Subject: Observation octocopter for our search crews

We run search and fire-watch teams across a hilly region and want an octocopter to carry our thermal camera. Our own workshop will build 60 a year. It is a small metalworking shop with a few printers. It can't cut fibre composites, and there is no money for injection moulds or casting dies.

The camera weighs 120 g. Its body is 42 mm square, 58 mm long with its lens, with two M3 holes 24 mm apart underneath. It must look from 20 degrees above the horizon to straight down, and stay level while the craft banks 35 degrees. Some flights also carry up to 5 kg of supplies or relay equipment, on four M4 screws in a 90 mm square.

Over the blades it may measure 1.8 m at most, to fit our vehicles. Ready to fly, without the load, it may weigh 10 kg. We need 15 minutes in the air with the camera alone and 10 with the full load, landing with a fifth of the charge left. Our chargers serve six-cell 22.2 V packs with XT90 plugs. If one motor stops, the loaded craft must still get down under control.

Crews land on rough ground at up to 0.5 m/s, fully loaded and often drifting. Camera and aerials must stay 30 mm clear of flat ground. In handling, each motor gets pushed sideways with 50 N, and whatever stands above the body gets brushed with 10 N. Legs, propellers and speed controllers must change in the field with hand tools.

It flies in dry weather and stands in full sun. Our control, data and video radios use SMA aerials. The telemetry radio comes without an aerial.

Please aim for €5,000 each, without the camera.

The designer's answer:

**What eight rotors have to lift**

The load is 5 kg. My mass budget for the craft is 7.64 kg, but adding up the pieces in aluminium gives about 9.2 kg, and the leads add about 0.5 kg. I size on the heavier figure, an estimate still to be weighed: 9.7 kg, which makes 14.7 kg, or 144 N, loaded.

"Octocopter" leaves two layouts open: eight arms in a flat ring, or four arms with a propeller above and below each. With equal propellers, the stacked pairs share half the disc area, so ideal hover power rises by up to 1.4. Within 1.8 m the stacked layout has room for 28-inch propellers, which would win that back, but eight motors and propellers of that class work against the price. I take the flat ring with 17-inch propellers. Motors at a radius of 600 mm stand 459 mm apart, which leaves 27 mm between blade tips and a span of 1,632 mm.

A bought 4414 outrunner gives 34 N at 6,360 rpm for 0.76 N m. All eight give 272 N, nearly twice the loaded weight. Loaded hover takes 18 N and 0.40 N m a rotor, under the motor's continuous 0.45 N m. There is no gearing.

If one motor stops, lift, level and yaw must still balance. With the full load they do so at 25.5 N on each of the four nearest rotors, 10.5 N on the next two and 21 N on the opposite one. That is within 34 N, but 25.5 N needs 0.57 N m, above the continuous rating, so the pilot lands at once.

I estimate 38 A in hover and 70 A loaded. The loaded figure is shaft power alone: 8 x 0.40 N m x 485 rad/s / 22.2 V = 70 A. Ten minutes at 70 A with a fifth left asks for 14.6 Ah. Two 9 Ah packs give 18 Ah, which leaves about 19% for losses in motors and controllers. A single large pack would sit in the middle, where the load must hang, so the packs go left and right under the hub, with 120 mm between their trays.

**Arms and hub**

Carbon would be lighter, but the shop can't cut it. Arms are 25 x 1.5 mm tube in 6061-T6, sawn and jig-drilled. Full thrust bends one by 34 N x 0.454 m = 15.4 N m at the outer clamp's face. With a section modulus of 614 mm³ that is 25 MPa. A 50 N sideways push gives 37 MPa.

Each tube lies in two split clamps, 64 mm from centre to centre, milled from 6061-T6. The lower halves are pinned and screwed to the lower plate. Caps with their own bolts hold the arm while the top plate is off; clamping with the plate alone would loosen every arm whenever the hub is opened. A dowel stops twisting. Turned plugs keep the motor screws from crushing the tube ends. An aramid line through printed anchors rings the arms and passes part of a sideways push to the neighbours.

Both hub plates are 300 mm discs of 2 mm 6061-T6. At 60 a year, laser cutting gives all their holes and windows without tooling. The trays, hatch lid and controller deck are cut the same way. Small holders are printed in ASA, which stands sun; the aerial bridge is PETG. The cover is vacuum-formed from ASA sheet over one simple tool.

**Landing while drifting**

There are four legs, one under every second arm, just outside the hub. Rubber feet and bending legs together give an estimated 300 N/mm. At 0.5 m/s, loaded, with the motors cut, each leg then sees (144 + √(144² + 300,000 x 14.7 x 0.5²)) / 4 ≈ 300 N. On rough ground two opposite legs may land first and take (144 + √(144² + 150,000 x 14.7 x 0.5²)) / 2 ≈ 450 N each. I size on that, and for drift I add half of it sideways at the foot.

The foot stands 43 mm outside its socket and 127 mm below the socket's mouth. The moment is 450 x 0.043 + 225 x 0.127 = 48 N m. The 14 x 3 mm leg has a section modulus of 241 mm³, so it sees 199 MPa against a yield of 240. A 14 x 1.5 mm tube, with 167 mm³, would see over 280 MPa and bend.

A milled collar, pinched on the arm by one M4 screw, carries the leg, so the arm needs no extra hole at its most loaded place. Drift across the arm turns the collar with 225 N x 0.17 m = 38 N m. Tightened to 2 N m, the screw would hold only 30 N m; one of quality 12.9 takes 3 N m, which gives an estimated grip of 44 N m. At the floor of the leg's socket the moment has grown to 54 N m. The socket's wall is 2.4 mm thick and sees about 115 MPa there; 1.4 mm would see about 210. One M3 cross bolt releases the leg.

Leg length follows from the aerials. The longest reach 135 mm below the arm axes, and the legs put those axes 170 mm up.

**Camera, leads and aerials**

Under the middle, the camera would compete with the load. It hangs instead between two arms, 134 mm out, on silicone dampers. Two bought direct-drive motors, rated at 0.03 N m, turn it through ±35 degrees of roll and from 20 up to 90 down. An unbalanced camera would use up much of that torque. It therefore sits 16 mm to one side of the roll axis: 120 g x 16 mm works against the pitch motor's 50 g x 25 mm and the yoke. The brackets are laser-cut and bent 5052. At its lowest, the lens stays 87.5 − (36 cos 35° + 32 sin 35°) = 40 mm above the ground.

Battery leads run from XT90 sockets on top of the hub, the positive ones through current sensors, to bolted lugs on a round distribution board. Eight 40 A speed controllers lie between the arms and plug into it. Three leads run from each inside its arm, out through the tip plug and back to the motor. Either of two 5 V regulators can feed the flight controller and the four 5 V radios alone; the video transmitter runs from the battery rail.

The compass stands on a 105 mm stalk, away from the battery current. Five aerials hang from the arms on SMA jacks, and a sixth stands on the hub. The telemetry mast is a dipole of two 10 mm rods with an insulator between them. A 10 N brush at its top puts 1.3 N m on the foot, where a deep socket backs up the threaded stud.

**Building and opening it**

The lower clamps go on first, then the board and the speed controllers. Arms follow one by one, each with its caps. The top plate goes on complete with its sockets and stalk; the lugs are bolted through its hatch, and the lid closes it. Then the ring of lines is drawn tight at one knot, and trays, gimbal, legs, aerials, cover, propellers and packs follow.

A speed controller slides out at the rim once its tie is cut. Four of them lie above the battery trays, and there the tray may have to come off to thread the new tie. The board comes out through the 128 mm hatch.

**Check against the brief**

- Span: met, 1,632 mm against 1,800.
- Mass: to be weighed; by estimate about 9.7 kg with the leads against 10, though over my own budget of 7.64 kg.
- Load: 5 kg on the 90 mm square, with thrust at nearly twice the weight; met in flight. In a hard landing the load pulls about eight times its weight on the lower plate, which is to be tested. It must fit between the trays, behind the camera unit and well within 152 mm of height.
- Flight time: if motors and controllers lose 15%, about 19 minutes with the camera alone against 15, met by estimate; and 0.8 x 18 Ah x 60 x 0.85 / 70 A ≈ 10.5 loaded against 10, which is too close to count as shown. Two 8 Ah packs would give 9.5 loaded and just miss. Both times are to be tested. The loaded one holds only while the losses stay under 19%, so they are to be measured before packs are ordered. Higher losses would call for larger packs, for which the mass limit leaves about 0.3 kg.
- Packs and plugs: met, two six-cell 22.2 V packs with XT90 plugs.
- One motor stopped: the forces balance; control to be tested.
- Camera: size and screws met, drawn for 42 x 42 x 58 mm and two M3 24 mm apart. Both ranges are reached in hover and in a sideways bank, but the upward view is missed: a nose-down craft loses that much of it, and as the camera looks up, first a bracing line and then the blades cross the picture. Clearing it would take a much lower camera on longer legs, so I ask the buyer: may the upward view be crossed, and shrink in forward flight? A nose-up craft, as in braking, loses the view straight down; keeping it needs pitch travel beyond 90 degrees, which isn't in the model yet. Steadiness to be tested.
- Landing: by calculation the legs hold on flat ground, and on rough ground with two opposite legs down first: 199 MPa on the tube against 240, and 38 N m on a collar that grips 44. No drop test has been made, and a landing on one leg first is harder; its forces on leg and collar must be worked out before release. Whether the arm's clamps and dowel hold the same twist, and its wall the collar's edges, is to be tested too. The thin-walled collar and the top plate are the pieces I trust least.
- Ground clearance: met, 35 mm at the aerials, 40 mm at the camera, against 30. If the craft tips about 9 degrees, a whip touches.
- Sideways push: met at the arm tube, 37 MPa against a yield of 240; clamps and anchors to be tested.
- Brush on top: to be tested, first the mast's stud, which bends until 0.2 mm of play in its socket closes, then the compass stalk.
- Field changes: legs, propellers and speed controllers come off with hand tools; met.
- Sun: ASA for most printed parts; to be tested, the PETG bridge first.
- SMA aerials: met for control, data and video; the standby receiver keeps its two wires. The telemetry mast's range is to be tested.
- Shop limits and 60 a year: met, provided the distribution board, which is glass-fibre FR4, is bought ready cut and drilled; no injection moulds or casting dies.
- Price: not costed, so €5,000 isn't shown; bought parts, material and shop hours have to be added up before release. The flat laser-cut parts, stock tube, printed holders and bought 17-inch drives serve it.

The main rail has no fuse, because one that opened in flight would drop the craft. The board is shut in between plate and lid instead. The hub and motors are open to air, so the craft must not fly in rain.

**The upward view is still open**

A lower camera on longer legs is not in the model that follows. The buyer's answer on the upward view holds up its release, because longer legs bend more and would have to be worked out anew with their collars. So do the pitch travel beyond 90 degrees, the forces of a landing on one leg, the drop test and the costing. The losses in motors and controllers hold up only flights with the full load.

design.py (build123d, millimetres) builds the pieces and their assembly, and ends with product, the parts list, where each made piece names the folder of its shop programs. Part 1 of 3:

FILE: design.py
"""Octocopter reconnaissance drone: eight tube arms clamped between two round plates, ringed by a bracing line."""
from math import acos, atan, atan2, cos, degrees, hypot, pi, radians, sin, tan

from build123d import *


# Layout. Heights count from the plane of the arm axes. In an arm's frame x runs along the arm; in a bay's, midway between two arms.
ARMS = 8
STEP = 360 / ARMS
ARM_HEIGHT = 170  # on its legs, which keep the aerials and the camera off the ground
MOTOR_RADIUS = 600
PROP_ANGLES = (-11, 34, 95, 105, 90, 64, 85, -27)
M3_CLOSE, M3_CLEAR, M4_CLEAR, M5_CLEAR = 3.2, 3.4, 4.5, 5.5
CLINCH_HOLE = 4.2  # for M3 self-clinching nuts and standoffs
INSERT_D, INSERT_L = 6, 8  # M5 heat-set insert
SHEET = 2  # plates, lid, trays and hanger

# Arm tube, with a sleeve in its root and a plug in its tip
TUBE_D, TUBE_WALL = 25, 1.5
TUBE_R = TUBE_D / 2
TUBE_FROM, TUBE_TO = 70, 626
SLEEVE_D, SLEEVE_BORE, SLEEVE_L = 21.7, 20, 80  # backs the wall under both clamps
SLEEVE_FLANGE_D, SLEEVE_FLANGE, SLEEVE_EDGE = 24.5, 2, 0.4
TIP_L, PASSAGE_AT, PASSAGE_D, PASSAGE_MOUTH = 48, 6.5, 7, 8  # solid under the mount's screws, with the leads beside them
TIP_LAND, WAIST_D = 4, 4  # turned away between the screws

# Root clamps
CLAMP_AT = (78, 142)
CLAMP_W, CLAMP_T, CLAMP_H, CLAMP_GAP = 40, 8, 15.5, 1
CLAMP_BOLTS, CLAMP_SINK_D, CLAMP_SINK = 32, 6, 3.5  # two M3, tightened to 1 N m; their heads lie under the top plate
PLATE_SCREWS = 20  # the top plate's own screws, in each cap
DOWEL_D, DOWEL_L, DOWEL_SEAT, DOWEL_HOLE = 3, 8, 2.98, 3.1
PIN_L, PIN_IN = 6, 2.5  # the outer clamp's pin stops short of the tube

HUB_D = 300
DECK_Z = CLAMP_H + SHEET  # upper face of the top plate
CARRIER_PITCH, CARRIER_HOLE = 90, 5.4  # four M4 self-clinching nuts on a square take the rated load
HATCH_D = 128  # with its four lugs unbolted, the distribution board comes out through the top plate
ARM_WINDOW = ((90, 14), (131, 27))  # radius and half width at each end
SHORT_WINDOW = ((111, 20), (131, 25))  # beside the gimbal's dampers
BAY_WINDOW = ((106, 12), (140, 19))
WINDOW_R = 6
PLUG_BAYS = (7, 3)  # the bays that carry a battery socket

# Landing legs, under every second arm just outside the hub
LEG_ARMS, LEG_AT = range(0, ARMS, 2), 160
LEG_D, LEG_WALL, LEG_EDGE = 14, 3, 0.3
LEG_TOP, LEG_UPPER, LEG_BEND_R, LEG_SPLAY = -15, 40, 60, 25  # upright beside the stub aerial, then bent outward
LEG_FOOT_D, LEG_FOOT_L, LEG_FOOT_GRIP = 18, 14, 0.4  # a rubber ball end, stretched over the tube
LEG_LOWER = (ARM_HEIGHT - LEG_FOOT_D / 2 + LEG_TOP - LEG_UPPER - LEG_BEND_R * sin(radians(LEG_SPLAY))) / cos(radians(LEG_SPLAY))
LEG_COLLAR_W, LEG_COLLAR_D, LEG_COLLAR_FILLET, LEG_LEAD_IN = 19, 31, 3.5, 0.5
LEG_SOCKET_D, LEG_SOCKET_L, LEG_SOCKET_CORNER = 14.1, 28, 5
LEG_BOLT_Z = LEG_TOP - LEG_SOCKET_L / 2  # an M3 bolt across socket and leg, tightened to 0.6 N m
LEG_LUG_AT, LEG_LUG_END, LEG_LUG_H = -18.5, -22.5, 16  # an M4 pinch screw of quality 12.9, tightened to 3 N m

# Motor mount
MOUNT_D, MOUNT_T, MOUNT_TOP = 52, 4, 19
MOUNT_BOLTS = 36
FOOT_L, FOOT_W, FOOT_R, FOOT_Z = 10, 20, 2, 8
MOUNT_BORE, MOUNT_VENT, MOUNT_VENT_AT = 12, 9, 19
SADDLE_WASHER_D, SADDLE_WASHER_T = 10, 5

# Brushless outrunner 4414, from its mounting face
MOTOR_D, MOTOR_H = 52, 31
MOTOR_PCD = 25  # four M3, the usual drone motor face
BASE_D, BASE_T, BASE_TUBE_D = 46, 4, 16
STATOR_D, STATOR_Z, STATOR_H, TEETH, TOOTH_W = 44, 8, 14, 12, 3.5
POLES, MAGNET_GAP, BELL_WALL = 14, 0.3, 1.5
FLUX_RING, MAGNET_SPACE = 2.2, 3  # the bell's steel wall behind the magnets, and the room between two of them
MAGNET_Z, MAGNET_H = STATOR_Z - 1, STATOR_H + 1
BELL_Z, BELL_CAP = 5, 26
SHAFT_D, PILOT_D = 6, 4
BEARING_D, BEARING_W, BEARING_RACE = 13, 5, 8.2  # 686
BEARING_AT = (2, 19)
CLIP_D, CLIP_GROOVE, CLIP_T = 11, 5, 0.7  # DIN 6799
LEAD_BOSS, LEAD_Z = 24, 2.5

# Propeller 17 x 5.8 inch; the seat is the usual 4 mm pilot with two M3 at 12 mm
PROP_PITCH = 147
PROP_HUB_D, PROP_HUB_T, PROP_SCREWS = 24, 4, 12
BLADE = (  # radius, leading edge, trailing edge, thickness, share of the pitch angle
    (8, 8, -8, 3.6, 0), (16, 9, -10, 3.6, 0.02), (24, 11, -16, 3.6, 0.12), (33, 13, -23, 3.6, 0.3), (44, 15, -28, 3.5, 0.55),
    (58, 16, -29, 3.3, 0.85), (78, 16, -28, 3, 1), (102, 16, -25, 2.7, 1), (126, 15, -21, 2.4, 1), (150, 14, -17, 2.1, 1),
    (174, 13, -12, 1.8, 1), (196, 11, -8, 1.5, 1), (209, 9, -5, 1.2, 1), (216, 6, -2, 0.9, 1))
CAP_D = 22

# Cable ties, line anchors, aerial holders
TIE_W, TIE_T, TIE_HEAD = 3.6, 1.2, (6.2, 6.4, 4.6)
TIE_PITCH = 35
TAIL_L, TAIL_W, TAIL_Z = 43, 14, -15.5  # the thin cradle that two ties hold under a tube
HOLDER_Z = -22  # underside of anchors and saddles
ANCHOR_AT, ANCHOR_L, ANCHOR_W, ANCHOR_T = 546, 16, 42, 7
EYE_AT, EYE_D = 16, 3.5
KNOT_AT, KNOT_TAIL = 35, 16
PEG_D, PEG_HOLE = 7.5, 8
SADDLE_L = 14
COLLAR_L, COLLAR_D, COLLAR_END_D, COLLAR_BORE = 36, 34, 30, 25.1
KEEL_W, KEEL_H = 12, 22
LUG_AT, LUG_L, LUG_H, LUG_SLIT = 21, 12, 10, 1.5  # pinch lugs on the far side
WHIPS = ((0, 395, 1), (3, 358, -1))  # arm, radius, side of the lead
STUB_AT, DIPOLE_AT = 192, 246  # on the first arm
VIDEO_ARM, VIDEO_AT = 7, 311
MAST_ARM, MAST_AT = 4, 195
AERIAL_L, STUB_L, DIPOLE_L = 113, 48, 60  # from the jack's panel
# Angled SMA bulkhead jacks, 1/4-36 UNS, in a 2 mm panel; a channel keeps the square body from turning
SMA_D, SMA_PITCH, SMA_L, SMA_GAP, SMA_HOLE = 6.35, 25.4 / 36, 9, 4, 6.5
JACK_W, JACK_H, JACK_CHANNEL, FERRULE_D, FERRULE_END = 8, 7, 8.4, 4, 10
MAST_D, MAST_L, MAST_STUD, MAST_TAP = 10, 55, 8, 10
FEED_GAP, INSULATOR_FLATS = 20, 13  # an insulator parts the two rods, with a tag on each
MAST_FOOT_D, MAST_FOOT_H, MAST_SOCKET = 20, 42, 10.4  # takes the bending off the stud
MAST_M, MAST_CORE, MAST_RELIEF, MAST_EDGE = 5, 4.2, (3.9, 1.5), 0.4
TAG_T = 0.3
RING_D, RING_W, RING_T, RING_HUB, RING_SPOKES, RING_TURN = 140, 4, 3, 16, 4, -20
TAIL_WHIP_AT = (141, 14)

# Aerial bridge, in its bay's frame
BRIDGE_BAY = 5
BRIDGE_RAILS = (232, 284)
BRIDGE_POST, BRIDGE_BRACE_W, BRIDGE_T = 32, 2.5, 3
BRIDGE_RAIL_W, BRIDGE_RAIL_H = 4, 5.5
BRIDGE_SEAT = (240, 318)  # along each arm
BRIDGE_SEAT_W, BRIDGE_SEAT_Z = 29, 4
BRIDGE_TIES = (266, 286)

# Speed controllers and distribution board
ESC_AT, ESC_L, ESC_W, ESC_H = 115, 44, 22, 9
BULLET_D, BULLET_PITCH = 3.5, 6
TIE_SLOT = (5, 2.5)
BOARD_D, BOARD_T, BOARD_STANDOFF = 108, 1.6, 8
BOARD_Z = BOARD_STANDOFF - DECK_Z
BOARD_TOP = BOARD_Z + BOARD_T
BOARD_SCREWS_AT = 46
FEED_AT, TERMINAL_W, TERMINAL_H, TERMINAL_TAP = 10, 10, 8, 6.5  # an M5 terminal for each battery lead
TERMINAL_PITCH, TERMINAL_HOLE = 4.435, 1.85  # of its nine pins
EYELET_W, EYELET_T, EYELET_END, EYELET_TUBE, EYELET_BARREL, LOCK_T = 9.5, 1.7, 18.25, 5.5, 8, 1.2  # ring terminal for 6 mm2, and its spring washer
SIGNAL_HEADER = (0, 20.5)
OUTLET_PITCH = 3  # latching two-pole headers, each behind a fuse of its own
OUTLETS = {"Regulator 1": (-6, 28), "Regulator 2": (6, 28), "Video transmitter": (-6, -28), "Gimbal controller": (6, -28)}
SOCKET_AT, SOCKET_L, SOCKET_W, SOCKET_H = 37, 16.4, 15.5, 8.3  # XT60I, lying; SOCKET_AT is its power pins
POLE_PITCH, POLE_HOLE, SIGNAL_PIN = 7.2, 2.7, 3.65
PLUG_L, PLUG_GRIP, PLUG_KEY = 10, 0.04, 2.5  # a plug is a tight fit in its socket; both are bevelled on their minus side
XT60_PLUS, XT90_PLUS = -1, 1  # the side of its bay on which a socket has its plus pole

# Batteries and their trays
PACK_AT, PACK_W, PACK_L, PACK_H = 105, 70, 140, 63  # six 10 mm pouch cells in their wrap
STANDOFF_L, STANDOFF_STUD, STUD_RELIEF = 10, 6, 0.75
TRAY_Z = -DECK_Z - STANDOFF_L - SHEET
TRAY_FROM, TRAY_TO, TRAY_L, TRAY_R = 60, 148, 112, 8
TRAY_WINDOW = (46, 24)
BALANCE_AT, BALANCE_SOCKET = -15, (20, 7, 6)  # JST XH, seven ways, for the charger
STRAP_AT, STRAP_W, STRAP_T = 30, 16, 1.5
PAD_W, PAD_L, PAD_T = 60, 108, 2
PACK_Z = TRAY_Z - PAD_T - PACK_H
HOLDER_AT, HOLDER_L, HOLDER_W, HOLDER_H, HOLDER_WALL = 122, 18, 42, 30, 3
XT90_W, XT90_T, XT90_POLES, XT90_SCREWS, XT90_FLANGE = 21, 10, 11, 32, 2.5
MAIN_LEAD_Z, MAIN_LEAD_DROP = 23.5, (58, 38)  # height over the arm axes; where the drop to the lugs starts and ends
SENSOR_AT = 74
BUTTON_AT = (141, -14)

# Hatch lid, flight controller, radios and cover
LID_D, LID_SCREWS_AT, LID_PASS_AT, LID_PASS_D, LID_R = 150, 70, 24, 25, 4
LID_NOTCHES = ((40, 21), (52, 40))  # radius and width; clear of the battery leads and of the power modules
LID_Z = DECK_Z + SHEET  # its upper face
DAMPER_D, DAMPER_H, DAMPER_AT, DAMPER_WALL = 17, 15, 46, 1.3
DAMPER_NECK, DAMPER_BORE, DAMPER_LIP_D, DAMPER_LIP = 8, 5, 11, 2.5
DECK_W, DECK_EAR, DECK_WINDOW = 54, 14, 26
CONTROLLER_W, CONTROLLER_H = 50, 16
CONTROLLER_Z = LID_Z + DAMPER_H + SHEET
PORT_PITCH, PORT_ENDS, PORT_H, PORT_ROWS = 1.25, 3.25, 4.3, (4.5, 10.5)  # JST GH, 1 A a contact
PORTS = {  # side, place along it, row, ways; a supply has two contacts for each pole
    "Throttles": (0, 11, 0, 10), "Data link": (0, -3.5, 0, 6), "Power module 1": (0, -15, 0, 4), "Buzzer": (0, 13.5, 1, 2),
    "Regulator 1": (90, 15, 0, 6), "Regulator 2": (90, 3, 0, 6), "Receiver": (90, -13.5, 0, 4), "Satellite receiver": (90, -3, 1, 6),
    "Power module 2": (180, -15, 0, 4), "Telemetry radio": (180, 13.5, 0, 6),
    "Standby receiver": (270, -13.5, 0, 4), "Gimbal controller": (270, 0, 0, 4), "Video transmitter": (270, 13.5, 0, 4), "Arming button": (270, 13.5, 1, 2)}
MODULE_AT, MODULE_L, MODULE_W, MODULE_H = 63, 20, 30, 9
REGULATOR_BAY, REGULATOR_W, REGULATOR_SIDES = 2, 14, (8, -8)
BUZZER_AT = 66
COVER_D, COVER_T, COVER_H = 210, 1.2, 40
COVER_WALL = ((89, COVER_T), (86, 22))  # radius and height at the foot and at the shoulder
COVER_CROWN = 32
COVER_SCREWS_AT = 98
COVER_Z = DECK_Z + STANDOFF_L
GNSS_D, GNSS_H = 50, 14
STALK_BAY, STALK_AT, STALK_H, STALK_SCREWS = 1, 130, 105, 26  # lifts the compass away from the battery leads, square to both pairs
STALK_D, STALK_FOOT_W, STALK_T, STALK_BOSS_H, STALK_HEAD_D, STALK_LEAD = 6, 10, 3, 18, 30, -6.5

# Camera gimbal, from the point where its axes meet; the camera looks along -y, out between two arms
GIMBAL_BAY, GIMBAL_AT, GIMBAL_DROP = 6, 134, 50
GIMBAL_Z = -DECK_Z - DAMPER_H - GIMBAL_DROP
GIMBAL_DAMPERS = [(x, y) for x in (-26, 26) for y in (37, -5)]  # evenly round its centre of mass
GIMBAL_PASS = (-16, 76)  # its leads go up through the lower plate here
ROLL_RANGE, PITCH_RANGE = (-35, 35), (-20, 90)
DRIVE_D, DRIVE_H, DRIVE_BASE, DRIVE_SHAFT, DRIVE_BORE = 35, 20, 7, 8, 6  # direct-drive motor; the leads twist in its hollow shaft
DRIVE_PCD, DRIVE_TAP = 19, 6  # four M3 in each face
CAMERA_W, CAMERA_FRONT, CAMERA_BACK, LENS_D, LENS_L, CAMERA_SCREWS, CAMERA_TAP = 42, 16, 22, 32, 20, 24, 6
CAMERA_X, CAMERA_GAP = 16, 7  # off the roll axis, to balance the pitch motor; room for the leads beside it
IMU = (15, 12, 3)
BRACKET_W, BRACKET_T, BRACKET_R = 28, 3, 3.5
LEAD_HOLE, BUSH_D, BUSH_L, BUSH_FLANGE_D, BUSH_FLANGE = 8.1, 8, 3, 12, 1  # a plastic bush lines each hole in which the leads twist
CRADLE_SIDE, CRADLE_END = CAMERA_X - CAMERA_W / 2 - CAMERA_GAP, CAMERA_X + CAMERA_SCREWS / 2 + 5  # the cheek's inner face, the floor's end
YOKE_SIDE, YOKE_BACK, YOKE_PASS = CRADLE_SIDE - BRACKET_T - DRIVE_H, 40, 25  # inner faces; where the leads come back through the cheek
HANGER_BACK, HANGER_R = YOKE_BACK + BRACKET_T + DRIVE_H, 2.5
HANGER_W, HANGER_FRONT, HANGER_LEG_W, HANGER_FOOT, HANGER_SHOULDER = 68, -13, 34, -17, 34
HANGER_WINDOW_AT, HANGER_WINDOW = 22, (36, 54)
STABILISER_W, STABILISER_H, STABILISER_AT = 30, 8, 28  # the gimbal's controller, on the back of the hanger's leg
SMALL_GROMMET, LARGE_GROMMET, GROMMET_LIP = (12, 8, 16), (LID_PASS_D, 19, 31), 2  # hole, bore, flange

LOW, HIGH = (Align.CENTER, Align.CENTER, Align.MIN), (Align.CENTER, Align.CENTER, Align.MAX)


def turned(x, y, angle):
    """The point (x, y) turned about the origin."""
    a = radians(angle)
    return x * cos(a) - y * sin(a), x * sin(a) + y * cos(a)


def bay_angle(k):
    return (k + 0.5) * STEP


def under_hub(x, y):
    """Where a point of the gimbal lies on the lower plate."""
    return turned(GIMBAL_AT - y, x, bay_angle(GIMBAL_BAY))


def window_corners(window, angle):
    (near, narrow), (far, wide) = window
    return [turned(x, y, angle) for x, y in ((near, -narrow), (far, -wide), (far, wide), (near, narrow))]


# Hole patterns
BOLT_HOLES, PLATE_HOLES = ([(0, -pitch / 2), (0, pitch / 2)] for pitch in (CLAMP_BOLTS, PLATE_SCREWS))
CLAMP_POINTS, PLATE_POINTS, DOWEL_POINTS = ([turned(r + x, y, k * STEP) for k in range(ARMS) for r in CLAMP_AT for x, y in holes] for holes in (BOLT_HOLES, PLATE_HOLES, [(0, 0)]))
TRAY_HOLES = [(CLAMP_AT[1], s * CLAMP_BOLTS / 2) for s in (-1, 1)] + [turned(CLAMP_AT[0], -s * CLAMP_BOLTS / 2, s * STEP) for s in (-1, 1)]
TRAY_POINTS = [turned(x, y, a) for a in (0, 180) for x, y in TRAY_HOLES]  # here a standoff's stud holds the clamp to the plate
FOOT_POINTS = [p for p in CLAMP_POINTS if all(hypot(p[0] - x, p[1] - y) > 1 for x, y in TRAY_POINTS)]
BOARD_POINTS = [turned(BOARD_SCREWS_AT, 0, 90 * k) for k in range(4)]
BOARD_HOLES = [turned(x, y, -bay_angle(PLUG_BAYS[0])) for x, y in BOARD_POINTS]
CARRIER_POINTS = [(i * CARRIER_PITCH / 2, j * CARRIER_PITCH / 2) for i in (-1, 1) for j in (-1, 1)]
GIMBAL_POINTS, PASS_POINT = [under_hub(x, y) for x, y in GIMBAL_DAMPERS], under_hub(*GIMBAL_PASS)
FEEDS = [(i * FEED_AT, i * s * XT90_PLUS * FEED_AT) for i in (1, -1) for s in (1, -1)]  # on the board: plus and minus of each battery
STALK_POINTS = [turned(STALK_AT, s * STALK_SCREWS / 2, bay_angle(STALK_BAY)) for s in (-1, 1)]
DAMPER_POINTS = [turned(DAMPER_AT, 0, 45 + 90 * k) for k in range(4)]
LID_POINTS = [turned(LID_SCREWS_AT, 0, 90 * k) for k in range(4)]
LID_PASSES = [turned(0, LID_PASS_AT, bay_angle(k)) for k in PLUG_BAYS]
COVER_POINTS = [turned(COVER_SCREWS_AT, 0, bay_angle(k)) for k in range(0, ARMS, 2)]
HOLDER_POINTS = [turned(HOLDER_AT, s * XT90_SCREWS / 2, bay_angle(k)) for k in PLUG_BAYS for s in (-1, 1)]
MOTOR_POINTS = [turned(MOTOR_PCD / 2, 0, 45 + 90 * k) for k in range(4)]
MOUNT_POINTS = [(-MOUNT_BOLTS / 2, 0), (MOUNT_BOLTS / 2, 0)]
PROP_POINTS = [(-PROP_SCREWS / 2, 0), (PROP_SCREWS / 2, 0)]
SLEEVE_HOLES, TIP_HOLES = [CLAMP_AT[0] - TUBE_FROM], [TUBE_TO - MOTOR_RADIUS - x for x, y in MOUNT_POINTS]
WAIST = (min(TIP_HOLES) + TIP_LAND, max(TIP_HOLES) - TIP_LAND)
ESC_SLOTS = [(*turned(ESC_AT, s * (ESC_W + TIE_SLOT[1]) / 2, bay_angle(k)), bay_angle(k)) for k in range(ARMS) for s in (-1, 1)]
STRAP_SLOTS = [(PACK_AT + i * (PACK_W / 2 + 1.25), j * STRAP_AT) for i in (-1, 1) for j in (-1, 1)]
STRAP_SLOT = (2.5, STRAP_W + 2)
TRAY_WINDOWS = [(PACK_AT, y) for y in (-STRAP_AT - 3, 0, STRAP_AT + 3)]
DRIVE_POINTS = [turned(DRIVE_PCD / 2, 0, 45 + 90 * k) for k in range(4)]
CAMERA_POINTS = [(-CAMERA_SCREWS / 2, 0), (CAMERA_SCREWS / 2, 0)]
BUTTON_POINT = turned(*BUTTON_AT, bay_angle(PLUG_BAYS[0]))
TAIL_WHIP_POINT = turned(*TAIL_WHIP_AT, bay_angle(PLUG_BAYS[0]))
BUTTON_HOLE = 7.2


# ---------------------------------------------------------------- arms

def make_arm_tube():
    with BuildPart() as tube:
        with BuildSketch(Plane.YZ.offset(TUBE_FROM)):
            Circle(TUBE_R)
            Circle(TUBE_R - TUBE_WALL, mode=Mode.SUBTRACT)
        extrude(amount=TUBE_TO - TUBE_FROM)
        with Locations(*[(MOTOR_RADIUS + x, 0) for x, y in MOUNT_POINTS]):
            Hole(M4_CLEAR / 2, TUBE_D)
        with Locations((CLAMP_AT[0], 0)):
            Cylinder(DOWEL_HOLE / 2, TUBE_D, align=HIGH, mode=Mode.SUBTRACT)
        with Locations((ANCHOR_AT, 0)):
            Cylinder(PEG_HOLE / 2, TUBE_D, align=HIGH, mode=Mode.SUBTRACT)
    return tube.part


def spigot(length, holes):
    """Goes into a tube's end, up to a flange that covers the cut edge."""
    with BuildPart() as body:
        Cylinder(SLEEVE_D / 2, length, align=HIGH)
        Cylinder(SLEEVE_FLANGE_D / 2, SLEEVE_FLANGE, align=LOW)
        ends = body.edges().filter_by(GeomType.CIRCLE).group_by(Axis.Z)
        chamfer(ends[0] + ends[-1], SLEEVE_EDGE)
        with BuildSketch(Plane.YZ):
            with Locations(*[(0, -z) for z in holes]):
                Circle(M4_CLEAR / 2)
        extrude(amount=TUBE_D, both=True, mode=Mode.SUBTRACT)
    return body.part


def make_tube_sleeve():
    """Its mouths are eased for the motor leads."""
    with BuildPart() as sleeve:
        add(spigot(SLEEVE_L, SLEEVE_HOLES))
        Hole(SLEEVE_BORE / 2)
        chamfer(sleeve.edges().filter_by(GeomType.CIRCLE).filter_by(lambda e: abs(e.radius - SLEEVE_BORE / 2) < 0.01), SLEEVE_EDGE)
    return sleeve.part


def make_tube_plug():
    """The motor leads wear a braided sleeve through its passages; the sleeve is left off"""
    with BuildPart() as plug:
        add(spigot(TIP_L, TIP_HOLES))
        add(ring(TUBE_D, WAIST_D, -WAIST[1], WAIST[1] - WAIST[0]), mode=Mode.SUBTRACT)
        with Locations((0, -PASSAGE_AT, SLEEVE_FLANGE), (0, PASSAGE_AT, SLEEVE_FLANGE)):
            CounterSinkHole(PASSAGE_D / 2, PASSAGE_MOUTH / 2, counter_sink_angle=90)
    return plug.part


def clamp_half():
    """The bolts draw two halves onto the tube across the gap."""
    with BuildPart() as half:
        with BuildSketch(Plane.YZ):
            with Locations((0, CLAMP_GAP / 2)):
                Rectangle(CLAMP_W, CLAMP_H - CLAMP_GAP / 2, align=(Align.CENTER, Align.MIN))
            Circle(TUBE_R, mode=Mode.SUBTRACT)
        extrude(amount=CLAMP_T / 2, both=True)
    return half.part


def make_tube_clamp():
    """The lower half, pinned and screwed to the lower plate before its arm comes."""
    with BuildPart() as clamp:
        add(clamp_half())
        with Locations((0, 0, CLAMP_H)):
            with Locations(*BOLT_HOLES):
                Hole(3 / 2)  # tapped M3
            Hole(DOWEL_SEAT / 2)
    return clamp.part


def make_clamp_cap():
    """The upper half; it holds its arm with the top plate off."""
    with BuildPart() as cap:
        add(clamp_half())
        with Locations((0, 0, CLAMP_H)):
            with Locations(*BOLT_HOLES):
                CounterBoreHole(M3_CLEAR / 2, CLAMP_SINK_D / 2, CLAMP_SINK)
            with Locations(*PLATE_HOLES):
                Hole(3 / 2)  # tapped M3
    return cap.part


def make_motor_mount():
    """A round table on two feet that straddle the tube."""
    with BuildPart() as mount:
        with BuildSketch(Plane.XY.offset(MOUNT_TOP)):
            Circle(MOUNT_D / 2)
        extrude(amount=-MOUNT_T)
        with BuildSketch(Plane.XY.offset(FOOT_Z)):
            with Locations(*MOUNT_POINTS):
                RectangleRounded(FOOT_L, FOOT_W, FOOT_R)
        extrude(amount=MOUNT_TOP - MOUNT_T - FOOT_Z)
        Cylinder(TUBE_R, 2 * MOUNT_D, rotation=(0, 90, 0), mode=Mode.SUBTRACT)
        with Locations((0, 0, MOUNT_TOP)):
            Hole(MOUNT_BORE / 2)
            with Locations(*MOTOR_POINTS):
                Hole(M3_CLEAR / 2)
            with Locations(*MOUNT_POINTS):
                Hole(4 / 2)  # tapped M4
            with GridLocations(0, 2 * MOUNT_VENT_AT, 1, 2):
                Hole(MOUNT_VENT / 2)
    return mount.part


def make_propeller_cap():
    with BuildPart() as cap:
        with BuildSketch():
            Circle(CAP_D / 2)
            Circle(M4_CLEAR / 2, mode=Mode.SUBTRACT)
            with Locations(*PROP_POINTS):
                Circle(M3_CLEAR / 2, mode=Mode.SUBTRACT)
        extrude(amount=SHEET)
    return cap.part


def cradle(length):
    """The thin cradle under a tube, thickened over a length in its middle."""
    top = -(TUBE_R ** 2 - (TAIL_W / 2) ** 2) ** 0.5 - 0.3
    ramp = TAIL_Z - HOLDER_Z
    half = [(length / 2, HOLDER_Z), (length / 2 + ramp, TAIL_Z), (TAIL_L / 2, TAIL_Z), (TAIL_L / 2, top)]
    with BuildPart() as holder:
        with BuildSketch(Plane.XZ):
            Polygon(*half, *[(-x, z) for x, z in reversed(half)], align=None)
        extrude(amount=TAIL_W / 2, both=True)
        Cylinder(TUBE_R, 2 * TAIL_L, rotation=(0, 90, 0), mode=Mode.SUBTRACT)
    return holder.part


def make_line_anchor():
    """A cross bar with an eye for each line; its peg takes the lines' pull into the tube."""
    with BuildPart() as anchor:
        add(cradle(ANCHOR_L))
        with BuildSketch(Plane.XY.offset(HOLDER_Z)):
            RectangleRounded(ANCHOR_L, ANCHOR_W, 5)
        extrude(amount=ANCHOR_T)
        with Locations((0, 0, HOLDER_Z + ANCHOR_T)):
            Cylinder(PEG_D / 2, -HOLDER_Z - ANCHOR_T - TUBE_R + TUBE_WALL + 1, align=LOW)
            chamfer(anchor.edges().group_by(Axis.Z)[-1], 0.5)
        with Locations((0, -EYE_AT, HOLDER_Z), (0, EYE_AT, HOLDER_Z)):
            Hole(EYE_D / 2)
    return anchor.part


# ---------------------------------------------------------------- landing legs

def leg_collar_outline():
    """A ring round the arm, with a lug on one side and a post below."""
    with BuildSketch() as outline:
        Circle(LEG_COLLAR_D / 2)
        Rectangle(-LEG_LUG_END, LEG_LUG_H, align=(Align.MAX, Align.CENTER))
        Rectangle(LEG_COLLAR_W, LEG_SOCKET_L - LEG_TOP, align=(Align.CENTER, Align.MAX))
        fillet(outline.edges().filter_by(GeomType.CIRCLE).vertices().filter_by(lambda v: v.X < LEG_COLLAR_D / 2 - 1), LEG_COLLAR_FILLET)
    return outline.sketch


def make_leg_collar():
    """Slit and pinched on its arm; the leg stands on the floor of its socket."""
    mouth = LEG_TOP - LEG_SOCKET_L
    with BuildPart() as collar:
        with BuildSketch(Plane.YZ):
            add(leg_collar_outline())
            Circle(COLLAR_BORE / 2, mode=Mode.SUBTRACT)
        extrude(amount=LEG_COLLAR_W / 2, both=True)
        chamfer(collar.edges().filter_by(GeomType.CIRCLE).filter_by(lambda e: abs(e.radius - COLLAR_BORE / 2) < 0.01), LEG_LEAD_IN)
        with BuildSketch(Plane.XY.offset(mouth)):  # the post's corners come off
            with GridLocations(LEG_COLLAR_W, LEG_COLLAR_W, 2, 2):
                RegularPolygon(LEG_SOCKET_CORNER, 4)
        extrude(amount=LEG_SOCKET_L, mode=Mode.SUBTRACT)
        with Locations(Location((0, 0, mouth), (180, 0, 0))):
            CounterSinkHole(LEG_SOCKET_D / 2, LEG_SOCKET_D / 2 + LEG_LEAD_IN, LEG_SOCKET_L, 90)
        with Locations(Location((0, 0, LEG_BOLT_Z), (90, 0, 0))):
            Hole(M3_CLOSE / 2)
        with Locations((0, LEG_LUG_AT)):
            Box(2 * LEG_COLLAR_W, -LEG_LUG_AT, LUG_SLIT, mode=Mode.SUBTRACT)
            Cylinder(M4_CLEAR / 2, LEG_LUG_H, align=LOW, mode=Mode.SUBTRACT)
            Hole(4 / 2)  # tapped M4
    return collar.part


def make_landing_leg():
    """The origin is its upper end; it bends toward +x."""
    with BuildPart() as leg:
        with BuildLine(Plane.XZ):
            upper = Line((0, 0), (0, -LEG_UPPER))
            knee = JernArc(upper @ 1, upper % 1, LEG_BEND_R, LEG_SPLAY)
            Line(knee @ 1, knee @ 1 + knee % 1 * LEG_LOWER)
        with BuildSketch():
            Circle(LEG_D / 2)
            Circle(LEG_D / 2 - LEG_WALL, mode=Mode.SUBTRACT)
        sweep()
        chamfer([end.outer_wire().edge() for end in leg.faces().filter_by(GeomType.PLANE)], LEG_EDGE)
        with Locations(Location((0, 0, LEG_BOLT_Z - LEG_TOP), (90, 0, 0))):
            Hole(M3_CLEAR / 2)
    return leg.part


# ---------------------------------------------------------------- hub

def window(size, angle):
    with BuildSketch() as opening:
        Polygon(*window_corners(size, angle), align=None)
        fillet(opening.vertices(), WINDOW_R)
    return opening.sketch


def make_lower_plate():
    """Closed under the distribution board."""
    holes = [(M3_CLOSE, CLAMP_POINTS), (DOWEL_HOLE, DOWEL_POINTS), (CLINCH_HOLE, BOARD_POINTS), (CARRIER_HOLE, CARRIER_POINTS),
             (DAMPER_NECK, GIMBAL_POINTS), (SMALL_GROMMET[0], [PASS_POINT])]
    with BuildPart() as plate:
        with BuildSketch():
            Circle(HUB_D / 2)
            for k in range(ARMS):
                add(window(SHORT_WINDOW if k - GIMBAL_BAY in (0, 1) else ARM_WINDOW, k * STEP), mode=Mode.SUBTRACT)
            for d, points in holes:
                with Locations(*points):
                    Circle(d / 2, mode=Mode.SUBTRACT)
            with Locations(*[Location((x, y), a) for x, y, a in ESC_SLOTS]):
                Rectangle(*TIE_SLOT, mode=Mode.SUBTRACT)
        extrude(amount=SHEET)
    return plate.part


def make_top_plate():
    holes = [(M3_CLEAR, PLATE_POINTS + COVER_POINTS + HOLDER_POINTS + STALK_POINTS), (CLINCH_HOLE, LID_POINTS), (BUTTON_HOLE, [BUTTON_POINT]), (SMA_HOLE, [TAIL_WHIP_POINT])]
    with BuildPart() as plate:
        with BuildSketch():
            Circle(HUB_D / 2)
            Circle(HATCH_D / 2, mode=Mode.SUBTRACT)
            for k in range(ARMS):
                add(window(ARM_WINDOW, k * STEP), mode=Mode.SUBTRACT)
                if k not in (*PLUG_BAYS, STALK_BAY):  # air for the speed controllers
                    add(window(BAY_WINDOW, bay_angle(k)), mode=Mode.SUBTRACT)
            for d, points in holes:
                with Locations(*points):
                    Circle(d / 2, mode=Mode.SUBTRACT)
        extrude(amount=SHEET)
    return plate.part


def make_hatch_lid():
    """It leads the heat of radios and regulators into the top plate, and lifts off with them, clear of the battery leads."""
    with BuildPart() as lid:
        with BuildSketch():
            Circle(LID_D / 2)
            for radius, width in LID_NOTCHES:
                with Locations(*[Rot(0, 0, bay_angle(k)) * Pos(radius, 0) for k in PLUG_BAYS]):
                    RectangleRounded(LID_D / 2, width, LID_R, align=(Align.MIN, Align.CENTER), mode=Mode.SUBTRACT)
            for d, points in ((M3_CLEAR, LID_POINTS), (DAMPER_NECK, DAMPER_POINTS), (LID_PASS_D, LID_PASSES)):
                with Locations(*points):
                    Circle(d / 2, mode=Mode.SUBTRACT)
        extrude(amount=SHEET)
    return lid.part


def make_battery_tray():
    with BuildPart() as tray:
        with BuildSketch():
            with Locations(((TRAY_FROM + TRAY_TO) / 2, 0)):
                RectangleRounded(TRAY_TO - TRAY_FROM, TRAY_L, TRAY_R)
            with Locations(*TRAY_HOLES):
                Circle(M3_CLEAR / 2, mode=Mode.SUBTRACT)
            with Locations(*STRAP_SLOTS):
                Rectangle(*STRAP_SLOT, mode=Mode.SUBTRACT)
            with Locations(*TRAY_WINDOWS):
                RectangleRounded(*TRAY_WINDOW, WINDOW_R, mode=Mode.SUBTRACT)
        extrude(amount=SHEET)
    return tray.part


def make_grip_pad():
    with BuildPart() as pad:
        with BuildSketch():
            with Locations((PACK_AT, 0)):
                RectangleRounded(PAD_W, PAD_L, WINDOW_R)
            with Locations(*TRAY_WINDOWS):
                RectangleRounded(*TRAY_WINDOW, WINDOW_R, mode=Mode.SUBTRACT)
        extrude(amount=PAD_T)
    return pad.part


def make_controller_deck():
    with BuildPart() as deck:
        with BuildSketch():
            Rectangle(DECK_W, DECK_W)
            for angle in (45, -45):
                SlotCenterToCenter(2 * DAMPER_AT, DECK_EAR, rotation=angle)
            RectangleRounded(DECK_WINDOW, DECK_WINDOW, WINDOW_R, mode=Mode.SUBTRACT)
            with Locations(*DAMPER_POINTS):
                Circle(DAMPER_NECK / 2, mode=Mode.SUBTRACT)
        extrude(amount=SHEET)
    return deck.part


def keyed(length, width, key, plus):
    """A plug's section, with its poles along y and the corners of its minus side bevelled."""
    with BuildSketch() as section:
        Rectangle(length, width)
        chamfer(section.vertices().group_by(Axis.Y)[0 if plus > 0 else -1], key)
    return section.sketch


def make_plug_holder():
    """Lifts a battery socket to where a hand can grip its plug, and takes it one way round only; open toward the hub for the leads."""
    with BuildPart() as holder:
        with BuildSketch():
            RectangleRounded(HOLDER_L, HOLDER_W, 4)
            with Locations((-2 * HOLDER_WALL, 0)):
                add(keyed(HOLDER_L + 2 * HOLDER_WALL, XT90_W + 1, PLUG_KEY + 1, XT90_PLUS), mode=Mode.SUBTRACT)
            with GridLocations(0, XT90_SCREWS, 1, 2):
                Circle(M3_CLEAR / 2 + 0.1, mode=Mode.SUBTRACT)
        extrude(amount=HOLDER_H)
    return holder.part


def cover_form(inset, margin=5):
    """The dome, inset from its outer face, on a slab that reaches past the flange."""
    (foot, low), (shoulder, high) = COVER_WALL
    with BuildPart() as dome:
        with BuildSketch(Plane.XZ) as side:
            Polygon((0, -5), (COVER_D / 2 + margin, -5), (COVER_D / 2 + margin, low - inset), (foot - inset, low - inset), (shoulder - inset, high - 0.8 * inset),
                    (COVER_CROWN - 0.2 * inset, COVER_H - inset), (0, COVER_H - inset), align=None)
            for radius, size in ((foot - inset, 3 + inset), (shoulder - inset, 18 - inset), (COVER_CROWN - 0.2 * inset, 40 - inset)):
                fillet(side.vertices().sort_by(lambda v: abs(v.X - radius))[0], size)
        revolve(axis=Axis.Z)
    return dome.part


def make_cover():
    with BuildPart() as cover:
        add(cover_form(0))
        add(cover_form(COVER_T), mode=Mode.SUBTRACT)
        Cylinder(COVER_D / 2, 3 * COVER_H, mode=Mode.INTERSECT)
        with Locations(*COVER_POINTS):
            Hole(M3_CLEAR / 2)
    return cover.part


def make_distribution_board():
    with BuildPart() as board:
        with BuildSketch():
            Circle(BOARD_D / 2)
            with Locations(*BOARD_HOLES):
                Circle(M3_CLOSE / 2, mode=Mode.SUBTRACT)
            with Locations(*FEEDS):
                with GridLocations(TERMINAL_PITCH, TERMINAL_PITCH, 3, 3):
                    Circle(TERMINAL_HOLE / 2, mode=Mode.SUBTRACT)
            with PolarLocations(SOCKET_AT, ARMS):
                with GridLocations(0, POLE_PITCH, 1, 2):
                    Circle(POLE_HOLE / 2, mode=Mode.SUBTRACT)
                with Locations((SIGNAL_PIN, 0)):
                    SlotOverall(2, 1, rotation=90, mode=Mode.SUBTRACT)
        extrude(amount=BOARD_T)
    return board.part


# ---------------------------------------------------------------- aerials

def make_aerial_saddle():
    """The jack lies in a channel under the tube, with its lead toward +y."""
    with BuildPart() as saddle:
        add(cradle(SADDLE_L))
        with Locations((0, -JACK_CHANNEL / 2, HOLDER_Z + SHEET)):
            Box(JACK_CHANNEL, TAIL_W, TUBE_R, align=(Align.CENTER, Align.MIN, Align.MIN), mode=Mode.SUBTRACT)
        with Locations((0, 0, HOLDER_Z)):
            Hole(SMA_HOLE / 2)
    return saddle.part


def collar_body():
    """A barrel with a keel, slit on one side and pinched by a screw."""
    taper = (COLLAR_D - COLLAR_END_D) * 2
    with BuildPart() as collar:
        with BuildSketch():
            Polygon((-COLLAR_L / 2, 0), (COLLAR_L / 2, 0), (COLLAR_L / 2, COLLAR_END_D / 2), (COLLAR_L / 2 - taper, COLLAR_D / 2),
                    (taper - COLLAR_L / 2, COLLAR_D / 2), (-COLLAR_L / 2, COLLAR_END_D / 2), align=None)
        revolve(axis=Axis.X)
        with BuildSketch(Plane.XZ):  # keel
            Polygon((-COLLAR_L / 2 + 1, TUBE_R), (COLLAR_L / 2 - 1, TUBE_R), (KEEL_W / 2, KEEL_H), (-KEEL_W / 2, KEEL_H), align=None)
        extrude(amount=KEEL_W / 2, both=True)
        with BuildSketch():  # lugs
            Polygon((-COLLAR_L / 2 + 1, TUBE_R), (COLLAR_L / 2 - 1, TUBE_R), (LUG_L / 2 - 2, LUG_AT + 4), (2 - LUG_L / 2, LUG_AT + 4), align=None)
        extrude(amount=LUG_H / 2, both=True)
        Cylinder(COLLAR_BORE / 2, 2 * COLLAR_L, rotation=(0, 90, 0), mode=Mode.SUBTRACT)
        with Locations((0, LUG_AT)):
            Box(2 * COLLAR_L, LUG_AT, LUG_SLIT, mode=Mode.SUBTRACT)
            Hole(M3_CLEAR / 2)
    return collar.part


def make_aerial_collar():
    """The jack goes into the keel from the bore, with its lead toward -y."""
    with BuildPart() as collar:
        add(collar_body())
        with Locations((0, JACK_CHANNEL / 2, KEEL_H - SHEET)):
            Box(JACK_CHANNEL, COLLAR_D, JACK_H + 6, align=(Align.CENTER, Align.MAX, Align.MAX), mode=Mode.SUBTRACT)
        with Locations((0, 0, KEEL_H)):
            Hole(SMA_HOLE / 2, KEEL_H)
    return collar.part


def make_mast_foot():
    """The collar, with a socket round the mast."""
    with BuildPart() as foot:
        add(collar_body())
        with BuildSketch(Plane.XY.offset(MAST_FOOT_H)):
            Circle(MAST_FOOT_D / 2)
        extrude(amount=TUBE_R + 0.5 - MAST_FOOT_H)
        chamfer(foot.edges().group_by(Axis.Z)[-1], 2)
        with Locations((0, 0, MAST_FOOT_H)):
            CounterBoreHole(INSERT_D / 2, MAST_SOCKET / 2, MAST_FOOT_H - KEEL_H, MAST_FOOT_H)
    return foot.part


def make_mast_rod():
    """M5 stud below, M5 hole above."""
    with BuildPart() as rod:
        Cylinder(MAST_D / 2, MAST_L, align=LOW)
        chamfer(rod.edges().filter_by(GeomType.CIRCLE), MAST_EDGE)
        Cylinder(MAST_M / 2, MAST_STUD, align=HIGH)
        chamfer(rod.edges().group_by(Axis.Z)[0], 0.6)
        add(ring(MAST_D, MAST_RELIEF[0], -MAST_RELIEF[1], MAST_RELIEF[1]), mode=Mode.SUBTRACT)
        with Locations((0, 0, MAST_L)):
            Hole(MAST_M / 2, MAST_TAP)
            Hole(MAST_CORE / 2, MAST_TAP + 3)
    return rod.part


def make_aerial_ring():
    with BuildPart() as ring:
        with BuildSketch():
            Circle(RING_D / 2)
            Circle(RING_D / 2 - RING_W, mode=Mode.SUBTRACT)
            with PolarLocations(RING_D / 4, RING_SPOKES):
                Rectangle(RING_D / 2 - RING_W, RING_W)
            Circle(RING_HUB / 2)
            Circle(M5_CLEAR / 2, mode=Mode.SUBTRACT)
        extrude(amount=RING_T)
    return ring.part


def make_aerial_bridge():
    """A lattice that holds two wire aerials clear of the metal, with a seat on each of two arms."""
    near, far = BRIDGE_RAILS
    slope = tan(radians(STEP / 2))
    braces = []
    for s in (-1, 1):
        middle = ((near + far) / 2, s * BRIDGE_POST)
        braces.append(((near, s * BRIDGE_POST), (far, s * BRIDGE_POST)))
        braces += [(middle, (u, s * (u * slope - BRIDGE_SEAT_W + 4))) for u in BRIDGE_RAILS]
    with BuildPart() as bridge:
        for u in BRIDGE_RAILS:
            with Locations((u, 0, TUBE_R + BRIDGE_T)):
                Box(BRIDGE_RAIL_W, 2 * u * slope, BRIDGE_RAIL_H, align=HIGH)
        with BuildSketch(Plane.XY.offset(TUBE_R)):
            for (x0, y0), (x1, y1) in braces:
                with Locations(((x0 + x1) / 2, (y0 + y1) / 2)):
                    Rectangle(hypot(x1 - x0, y1 - y0), BRIDGE_BRACE_W, rotation=degrees(atan2(y1 - y0, x1 - x0)))
        extrude(amount=BRIDGE_T)
        for s in (-1, 1):
            with Locations(Rot(0, 0, s * STEP / 2) * Pos(sum(BRIDGE_SEAT) / 2, 0)):
                with Locations((0, 0, BRIDGE_SEAT_Z)):
                    Box(BRIDGE_SEAT[1] - BRIDGE_SEAT[0], BRIDGE_SEAT_W, TUBE_R + BRIDGE_T - BRIDGE_SEAT_Z, align=LOW)
                Cylinder(TUBE_R, BRIDGE_SEAT[0], rotation=(0, 90, 0), mode=Mode.SUBTRACT)
    return bridge.part


# ---------------------------------------------------------------- gimbal

def bent_strip(plane, line, width, thickness, bend):
    """A strip bent along a line of corners that lies on its inner face; the metal lies to the line's right."""
    with BuildPart() as strip:
        with BuildSketch(plane) as side:
            ways = [(Vector(b) - Vector(a)).normalized() for a, b in zip(line, line[1:])]
            rights = [Vector(w.Y, -w.X) * thickness for w in ways]
            shifts = [rights[0], *(a + b for a, b in zip(rights, rights[1:])), rights[-1]]
            outer = [Vector(p) + s for p, s in zip(line, shifts)]
            Polygon(*[(p.X, p.Y) for p in outer], *reversed(line), align=None)
            for corners, radius in ((outer[1:-1], bend + thickness), (line[1:-1], bend)):
                for corner in corners:
                    fillet(side.vertices().sort_by(lambda v: (Vector(v.X, v.Y) - Vector(corner)).length)[0], radius)
        extrude(amount=width / 2, both=True)
    return strip.part


def make_gimbal_hanger():
    """Hangs on four dampers; the roll motor stands on its leg."""
    under = GIMBAL_DROP - SHEET
    with BuildPart() as hanger:
        add(bent_strip(Plane.YZ, [(HANGER_BACK, HANGER_FOOT), (HANGER_BACK, under), (HANGER_FRONT, under)], HANGER_W, SHEET, HANGER_R))
        with BuildSketch(Plane.XZ.offset(-HANGER_BACK + 1)):
            with Locations((0, HANGER_FOOT - 1)):  # the leg narrows below the bend
                Rectangle(HANGER_W + 2, HANGER_SHOULDER - HANGER_FOOT + 1, align=(Align.CENTER, Align.MIN))
            Polygon((-HANGER_LEG_W / 2, HANGER_FOOT), (HANGER_LEG_W / 2, HANGER_FOOT), (HANGER_LEG_W / 2, 0), (HANGER_W / 2, HANGER_SHOULDER),
                    (-HANGER_W / 2, HANGER_SHOULDER), (-HANGER_LEG_W / 2, 0), align=None, mode=Mode.SUBTRACT)
            add(drive_holes())
        extrude(amount=-SHEET - 2, mode=Mode.SUBTRACT)
        with BuildSketch(Plane.XY.offset(under)):
            with Locations(*GIMBAL_DAMPERS):
                Circle(DAMPER_NECK / 2)
            with Locations((0, HANGER_WINDOW_AT)):
                RectangleRounded(*HANGER_WINDOW, WINDOW_R)
        extrude(amount=SHEET, mode=Mode.SUBTRACT)
    return hanger.part


def drive_holes():
    """For a gimbal motor's screws, and for the leads in its shaft."""
    with BuildSketch() as holes:
        Circle(LEAD_HOLE / 2)
        with Locations(*DRIVE_POINTS):
            Circle(M3_CLEAR / 2)
    return holes.sketch


def drive_seat(way):
    """What comes off a bracket's end: the motor's holes, and the corners round them; way is the angle at which the end points."""
    with BuildSketch() as scrap:
        Rectangle(BRACKET_W, BRACKET_W + 2, rotation=way, align=(Align.MIN, Align.CENTER))
        Circle(BRACKET_W / 2, mode=Mode.SUBTRACT)
        add(drive_holes())
    return scrap.sketch


def make_roll_yoke():
    """The web sits on the roll motor; the cheek holds the pitch motor."""
    end = BRACKET_W / 2 + 1
    with BuildPart() as yoke:
        add(bent_strip(Plane.XY, [(end, YOKE_BACK), (YOKE_SIDE, YOKE_BACK), (YOKE_SIDE, -end)], BRACKET_W, BRACKET_T, BRACKET_R))
        with BuildSketch(Plane.XZ.offset(-YOKE_BACK)):
            add(drive_seat(0))
        extrude(amount=-BRACKET_T, mode=Mode.SUBTRACT)
        with BuildSketch(Plane.YZ.offset(YOKE_SIDE)):
            add(drive_seat(180))
            with Locations((YOKE_PASS, 0)):
                Circle(LEAD_HOLE / 2)
        extrude(amount=-BRACKET_T, mode=Mode.SUBTRACT)
    return yoke.part

def make_camera_cradle():
    """The cheek sits on the pitch motor; the camera stands on the floor."""
    floor = -CAMERA_W / 2
    with BuildPart() as cradle:
        add(bent_strip(Plane.XZ, [(CRADLE_SIDE, BRACKET_W / 2 + 1), (CRADLE_SIDE, floor), (CRADLE_END, floor)], BRACKET_W, BRACKET_T, BRACKET_R))
        with BuildSketch(Plane.YZ.offset(CRADLE_SIDE)):
            add(drive_seat(90))
        extrude(amount=-BRACKET_T, mode=Mode.SUBTRACT)
        fillet(cradle.edges().filter_by(Axis.Z).group_by(Axis.X)[-1], WINDOW_R)
        with Locations(*[(CAMERA_X + x, y, floor) for x, y in CAMERA_POINTS]):
            Hole(M3_CLEAR / 2, BRACKET_T)
    return cradle.part


# ---------------------------------------------------------------- bought: motor and propeller

def ring(outside, bore, z, height):
    with BuildPart() as body:
        with BuildSketch(Plane.XY.offset(z)):
            Circle(outside / 2)
            Circle(bore / 2, mode=Mode.SUBTRACT)
        extrude(amount=height)
    return body.part


def make_motor_base():
    top = BEARING_AT[1] + BEARING_W
    with BuildPart() as base:
        with BuildSketch():
            Circle(BASE_D / 2)
            with PolarLocations(MOUNT_VENT_AT - 2, 3, 90, 270):
                Circle(MOUNT_VENT / 2, mode=Mode.SUBTRACT)
        extrude(amount=BASE_T)
        with Locations((LEAD_BOSS - 3, 0)):
            Box(6, 12, BASE_T + 0.4, align=LOW)  # where the three leads come out
        Cylinder(BASE_TUBE_D / 2 + 1, STATOR_Z, align=LOW)
        Cylinder(BASE_TUBE_D / 2, top, align=LOW)
        Cylinder(BEARING_D / 2, BEARING_AT[0] + BEARING_W, align=LOW, mode=Mode.SUBTRACT)
        with Locations((0, 0, top)):
            CounterBoreHole(BEARING_D / 2 - 1, BEARING_D / 2, BEARING_W)
        with Locations(*MOTOR_POINTS):
            Hole(3 / 2)
    return base.part


def make_motor_stator():
    with BuildPart() as stator:
        with BuildSketch(Plane.XY.offset(STATOR_Z)):
            Circle(STATOR_D / 2)
            with PolarLocations(STATOR_D / 2, TEETH, 180 / TEETH):
                Rectangle(5, 2, mode=Mode.SUBTRACT)  # slot mouths
            Circle(STATOR_D / 2 - 1.5, mode=Mode.SUBTRACT)
            with PolarLocations(STATOR_D / 3, TEETH):
                Rectangle(STATOR_D / 3 - 2, TOOTH_W)
            Circle(BASE_TUBE_D / 2 + 3)
            Circle(BASE_TUBE_D / 2, mode=Mode.SUBTRACT)
        extrude(amount=STATOR_H)
    return stator.part


def make_motor_winding():
    near, far, over = BASE_TUBE_D / 2 + 3.5, STATOR_D / 2 - 2.5, 2.8
    with BuildPart() as coil:
        with BuildSketch(Plane.XY.offset(STATOR_Z - over)):
            Polygon((near, -2.8), (far, -4.8), (far, 4.8), (near, 2.8), align=None)
        extrude(amount=STATOR_H + 2 * over)
        fillet(coil.edges().filter_by(lambda e: 8 < e.length < 9), 2)
        with Locations((0, 0, STATOR_Z)):
            Box(STATOR_D, TOOTH_W, STATOR_H, align=LOW, mode=Mode.SUBTRACT)
    with BuildPart() as winding:
        with PolarLocations(0, TEETH):
            add(coil.part)
        add(ring(2 * near + 2, 2 * near - 2, STATOR_Z - 2, 1.5))  # the wires from coil to coil
    return winding.part


def make_motor_magnets():
    outside = MOTOR_D - 2 * FLUX_RING
    with BuildPart() as magnets:
        add(ring(outside, STATOR_D + 2 * MAGNET_GAP, MAGNET_Z, MAGNET_H))
        with Locations((0, 0, STATOR_Z)):
            with PolarLocations(outside / 2, POLES):
                Box(8, MAGNET_SPACE, STATOR_H, align=LOW, mode=Mode.SUBTRACT)
    return magnets.part


def make_motor_bell():
    inside, seat, land = MOTOR_D / 2 - BELL_WALL, PROP_HUB_D / 2 - 2, BEARING_AT[1] + BEARING_W
    with BuildPart() as bell:
        with BuildSketch(Plane.XZ):
            Polygon((inside, BELL_Z), (MOTOR_D / 2, BELL_Z), (MOTOR_D / 2, BELL_CAP + 1), (MOTOR_D / 2 - 3, MOTOR_H - 2), (seat, MOTOR_H - 1), (seat, MOTOR_H),
                    (SHAFT_D / 2, MOTOR_H), (SHAFT_D / 2, land), (BEARING_RACE / 2 - 0.1, land), (BEARING_RACE / 2 - 0.1, land + 1), (seat, land + 1),
                    (seat, BELL_CAP + 1), (inside, BELL_CAP), align=None)
        revolve(axis=Axis.Z)
        add(ring(MOTOR_D - BELL_WALL, MOTOR_D - 2 * FLUX_RING, MAGNET_Z, MAGNET_H))
        with BuildSketch(Plane.XY.offset(BELL_CAP - 1)):  # six air windows
            Circle(inside - 2.5)
            Circle(seat + 2, mode=Mode.SUBTRACT)
            with PolarLocations(inside / 2, 6, 30):
                Rectangle(inside, 4, mode=Mode.SUBTRACT)
        extrude(amount=MOTOR_H - BELL_CAP + 1, mode=Mode.SUBTRACT)
        with Locations(*[(x, y, MOTOR_H) for x, y in PROP_POINTS]):
            Hole(3 / 2, 5)
    return bell.part


def make_motor_shaft():
    with BuildPart() as shaft:
        with Locations((0, 0, 0.4)):
            Cylinder(SHAFT_D / 2, MOTOR_H - 0.4, align=LOW)
            Cylinder(PILOT_D / 2, MOTOR_H + PROP_HUB_T + SHEET - 0.4, align=LOW)
        chamfer(shaft.edges().group_by(Axis.Z)[-1], 0.4)
        add(ring(SHAFT_D + 1, CLIP_GROOVE, BEARING_AT[0] - CLIP_T - 0.05, CLIP_T + 0.05), mode=Mode.SUBTRACT)
    return shaft.part


def make_motor_clip():
    with BuildPart() as clip:
        add(ring(CLIP_D - 1, CLIP_GROOVE, BEARING_AT[0] - CLIP_T, CLIP_T))
        with Locations((CLIP_D / 2, 0)):
            Box(CLIP_D, CLIP_GROOVE - 0.9, 5, mode=Mode.SUBTRACT)
    return clip.part


def make_bearing_inner():
    return ring(BEARING_RACE, SHAFT_D, 0, BEARING_W)


def make_bearing_outer():
    """One body with its balls and shields"""
    with BuildPart() as outer:
        add(ring(BEARING_D, BEARING_D - 2, 0, BEARING_W))
        add(ring(BEARING_D - 1, BEARING_RACE + 0.1, 0.3, BEARING_W - 0.6))
    return outer.part


def blade_section(radius, leading, trailing, thickness, share):
    """A cambered section, set at the pitch angle of its radius."""
    angle = share * atan(PROP_PITCH / (2 * pi * radius))
    camber = 0.035 * (leading - trailing) * share

    def point(f, side):
        y = leading + (trailing - leading) * f
        half = thickness / 2 * min(1, 2.6 * f ** 0.5 * (1 - f)) + 0.12 * (f > 0)
        return radius, y, PROP_HUB_T / 2 + (y + 2) * tan(angle) + camber * 4 * f * (1 - f) + side * half

    along = (0.03, 0.12, 0.33, 0.6, 0.82, 1)
    points = [point(f, 1) for f in reversed(along)] + [point(0, 0)] + [point(f, -1) for f in along]
    return Face(Wire([Edge.make_spline([Vector(p) for p in points], parameters=list(range(len(points)))), Edge.make_line(points[-1], points[0])]))


def make_propeller_ccw():
    blade = Solid.make_loft([blade_section(*row).outer_wire() for row in BLADE])
    with BuildPart() as propeller:
        Cylinder(PROP_HUB_D / 2, PROP_HUB_T, align=LOW)
        with PolarLocations(0, 2):
            add(blade)
        Hole(PILOT_D / 2 + 0.02)
        with Locations(*PROP_POINTS):
            Hole(3.2 / 2)
    return propeller.part


def make_propeller_cw():
    return mirror(make_propeller_ccw(), Plane.XZ)


# ---------------------------------------------------------------- bought: electrics

def block(length, width, height, corner=2, edge=0.6):
    """A case standing on z = 0."""
    with BuildPart() as case:
        with BuildSketch():
            RectangleRounded(length, width, corner)
        extrude(amount=height)
        chamfer(case.edges().group_by(Axis.Z)[-1], edge)
    return case.part


def make_speed_controller():
    with BuildPart() as esc:
        add(block(ESC_L, ESC_W, ESC_H, 1.5))
        with Locations((0, 0, ESC_H)):  # the heat sink's fins, on both sides of the tie
            with GridLocations(ESC_L / 2, 4, 2, 4):
                Box(ESC_L / 3, 2, 3, mode=Mode.SUBTRACT)
        with BuildSketch(Plane.YZ.offset(ESC_L / 2)):  # sockets for the motor's leads, open to the hub's rim
            with Locations((0, ESC_H / 2)):
                with GridLocations(BULLET_PITCH, 0, 3, 1):
                    Circle(BULLET_D / 2)
        extrude(amount=-7, mode=Mode.SUBTRACT)
    return esc.part


def make_controller_socket():
    """XT60I, lying; the origin is between its power pins, on the board."""
    mouth = Plane((SOCKET_L, 0, SOCKET_H / 2), x_dir=(0, 0, -1), z_dir=(1, 0, 0))
    with BuildPart() as socket:
        with Locations(((SOCKET_L - 2) / 2, 0)):
            Box(SOCKET_L + 2, SOCKET_W, SOCKET_H, align=LOW)
        with BuildSketch(mouth):
            add(keyed(SOCKET_H - 2, SOCKET_W - 2, PLUG_KEY - 0.5, XT60_PLUS))
        extrude(amount=-7, mode=Mode.SUBTRACT)
        with GridLocations(0, POLE_PITCH, 1, 2):
            Cylinder(POLE_HOLE / 2 - 0.1, BOARD_T + 1.4, align=HIGH)
    return socket.part


def make_controller_plug():
    mouth = Plane((SOCKET_L, 0, SOCKET_H / 2), x_dir=(0, 0, -1), z_dir=(1, 0, 0))
    with BuildPart() as plug:
        with BuildSketch(mouth):
            add(keyed(SOCKET_H, SOCKET_W, PLUG_KEY, XT60_PLUS))
        extrude(amount=PLUG_L)
        with BuildSketch(mouth):
            add(keyed(SOCKET_H - 2 + PLUG_GRIP, SOCKET_W - 2 + PLUG_GRIP, PLUG_KEY - 0.5, XT60_PLUS))
        extrude(amount=-7)
    return plug.part


def make_board_terminal():
    with BuildPart() as terminal:
        Box(TERMINAL_W, TERMINAL_W, TERMINAL_H, align=LOW)
        with GridLocations(TERMINAL_PITCH, TERMINAL_PITCH, 3, 3):
            Box(1.1, 1.1, BOARD_T + 0.9, align=HIGH)
        with Locations((0, 0, TERMINAL_H)):
            Hole(5 / 2, TERMINAL_TAP)
    return terminal.part


def make_battery_lug():
    """Crimped on its lead, which comes along x."""
    with BuildPart() as lug:
        with BuildSketch():
            Circle(EYELET_W / 2)
            Rectangle(EYELET_W / 2, EYELET_W, align=(Align.MIN, Align.CENTER))
            Circle(5.3 / 2, mode=Mode.SUBTRACT)
        extrude(amount=EYELET_T)
        with BuildSketch(Plane.YZ.offset(EYELET_W / 2)):  # the flat palm opens into the tube
            with Locations((0, EYELET_T / 2)):
                RectangleRounded(EYELET_W, EYELET_T, 0.2 * EYELET_T)
        with BuildSketch(Plane.YZ.offset(EYELET_END - EYELET_BARREL)):
            with Locations((0, EYELET_TUBE / 2)):
                RectangleRounded(EYELET_TUBE, EYELET_TUBE, EYELET_TUBE / 2 - 0.02)
        loft()
        with Locations((EYELET_END, 0, EYELET_TUBE / 2)):
            Cylinder(EYELET_TUBE / 2, EYELET_BARREL, rotation=(0, 90, 0), align=HIGH)
            Cylinder(3.8 / 2, EYELET_BARREL - 1, rotation=(0, 90, 0), align=HIGH, mode=Mode.SUBTRACT)
    return lug.part


def make_battery():
    with BuildPart() as pack:
        Box(PACK_W, PACK_L, PACK_H, align=LOW)
        fillet(pack.edges(), 4)
        with Locations((BALANCE_AT, -PACK_L / 2, PACK_H / 2)):
            Box(*BALANCE_SOCKET, align=(Align.CENTER, Align.MIN, Align.CENTER), mode=Mode.SUBTRACT)
    return pack.part
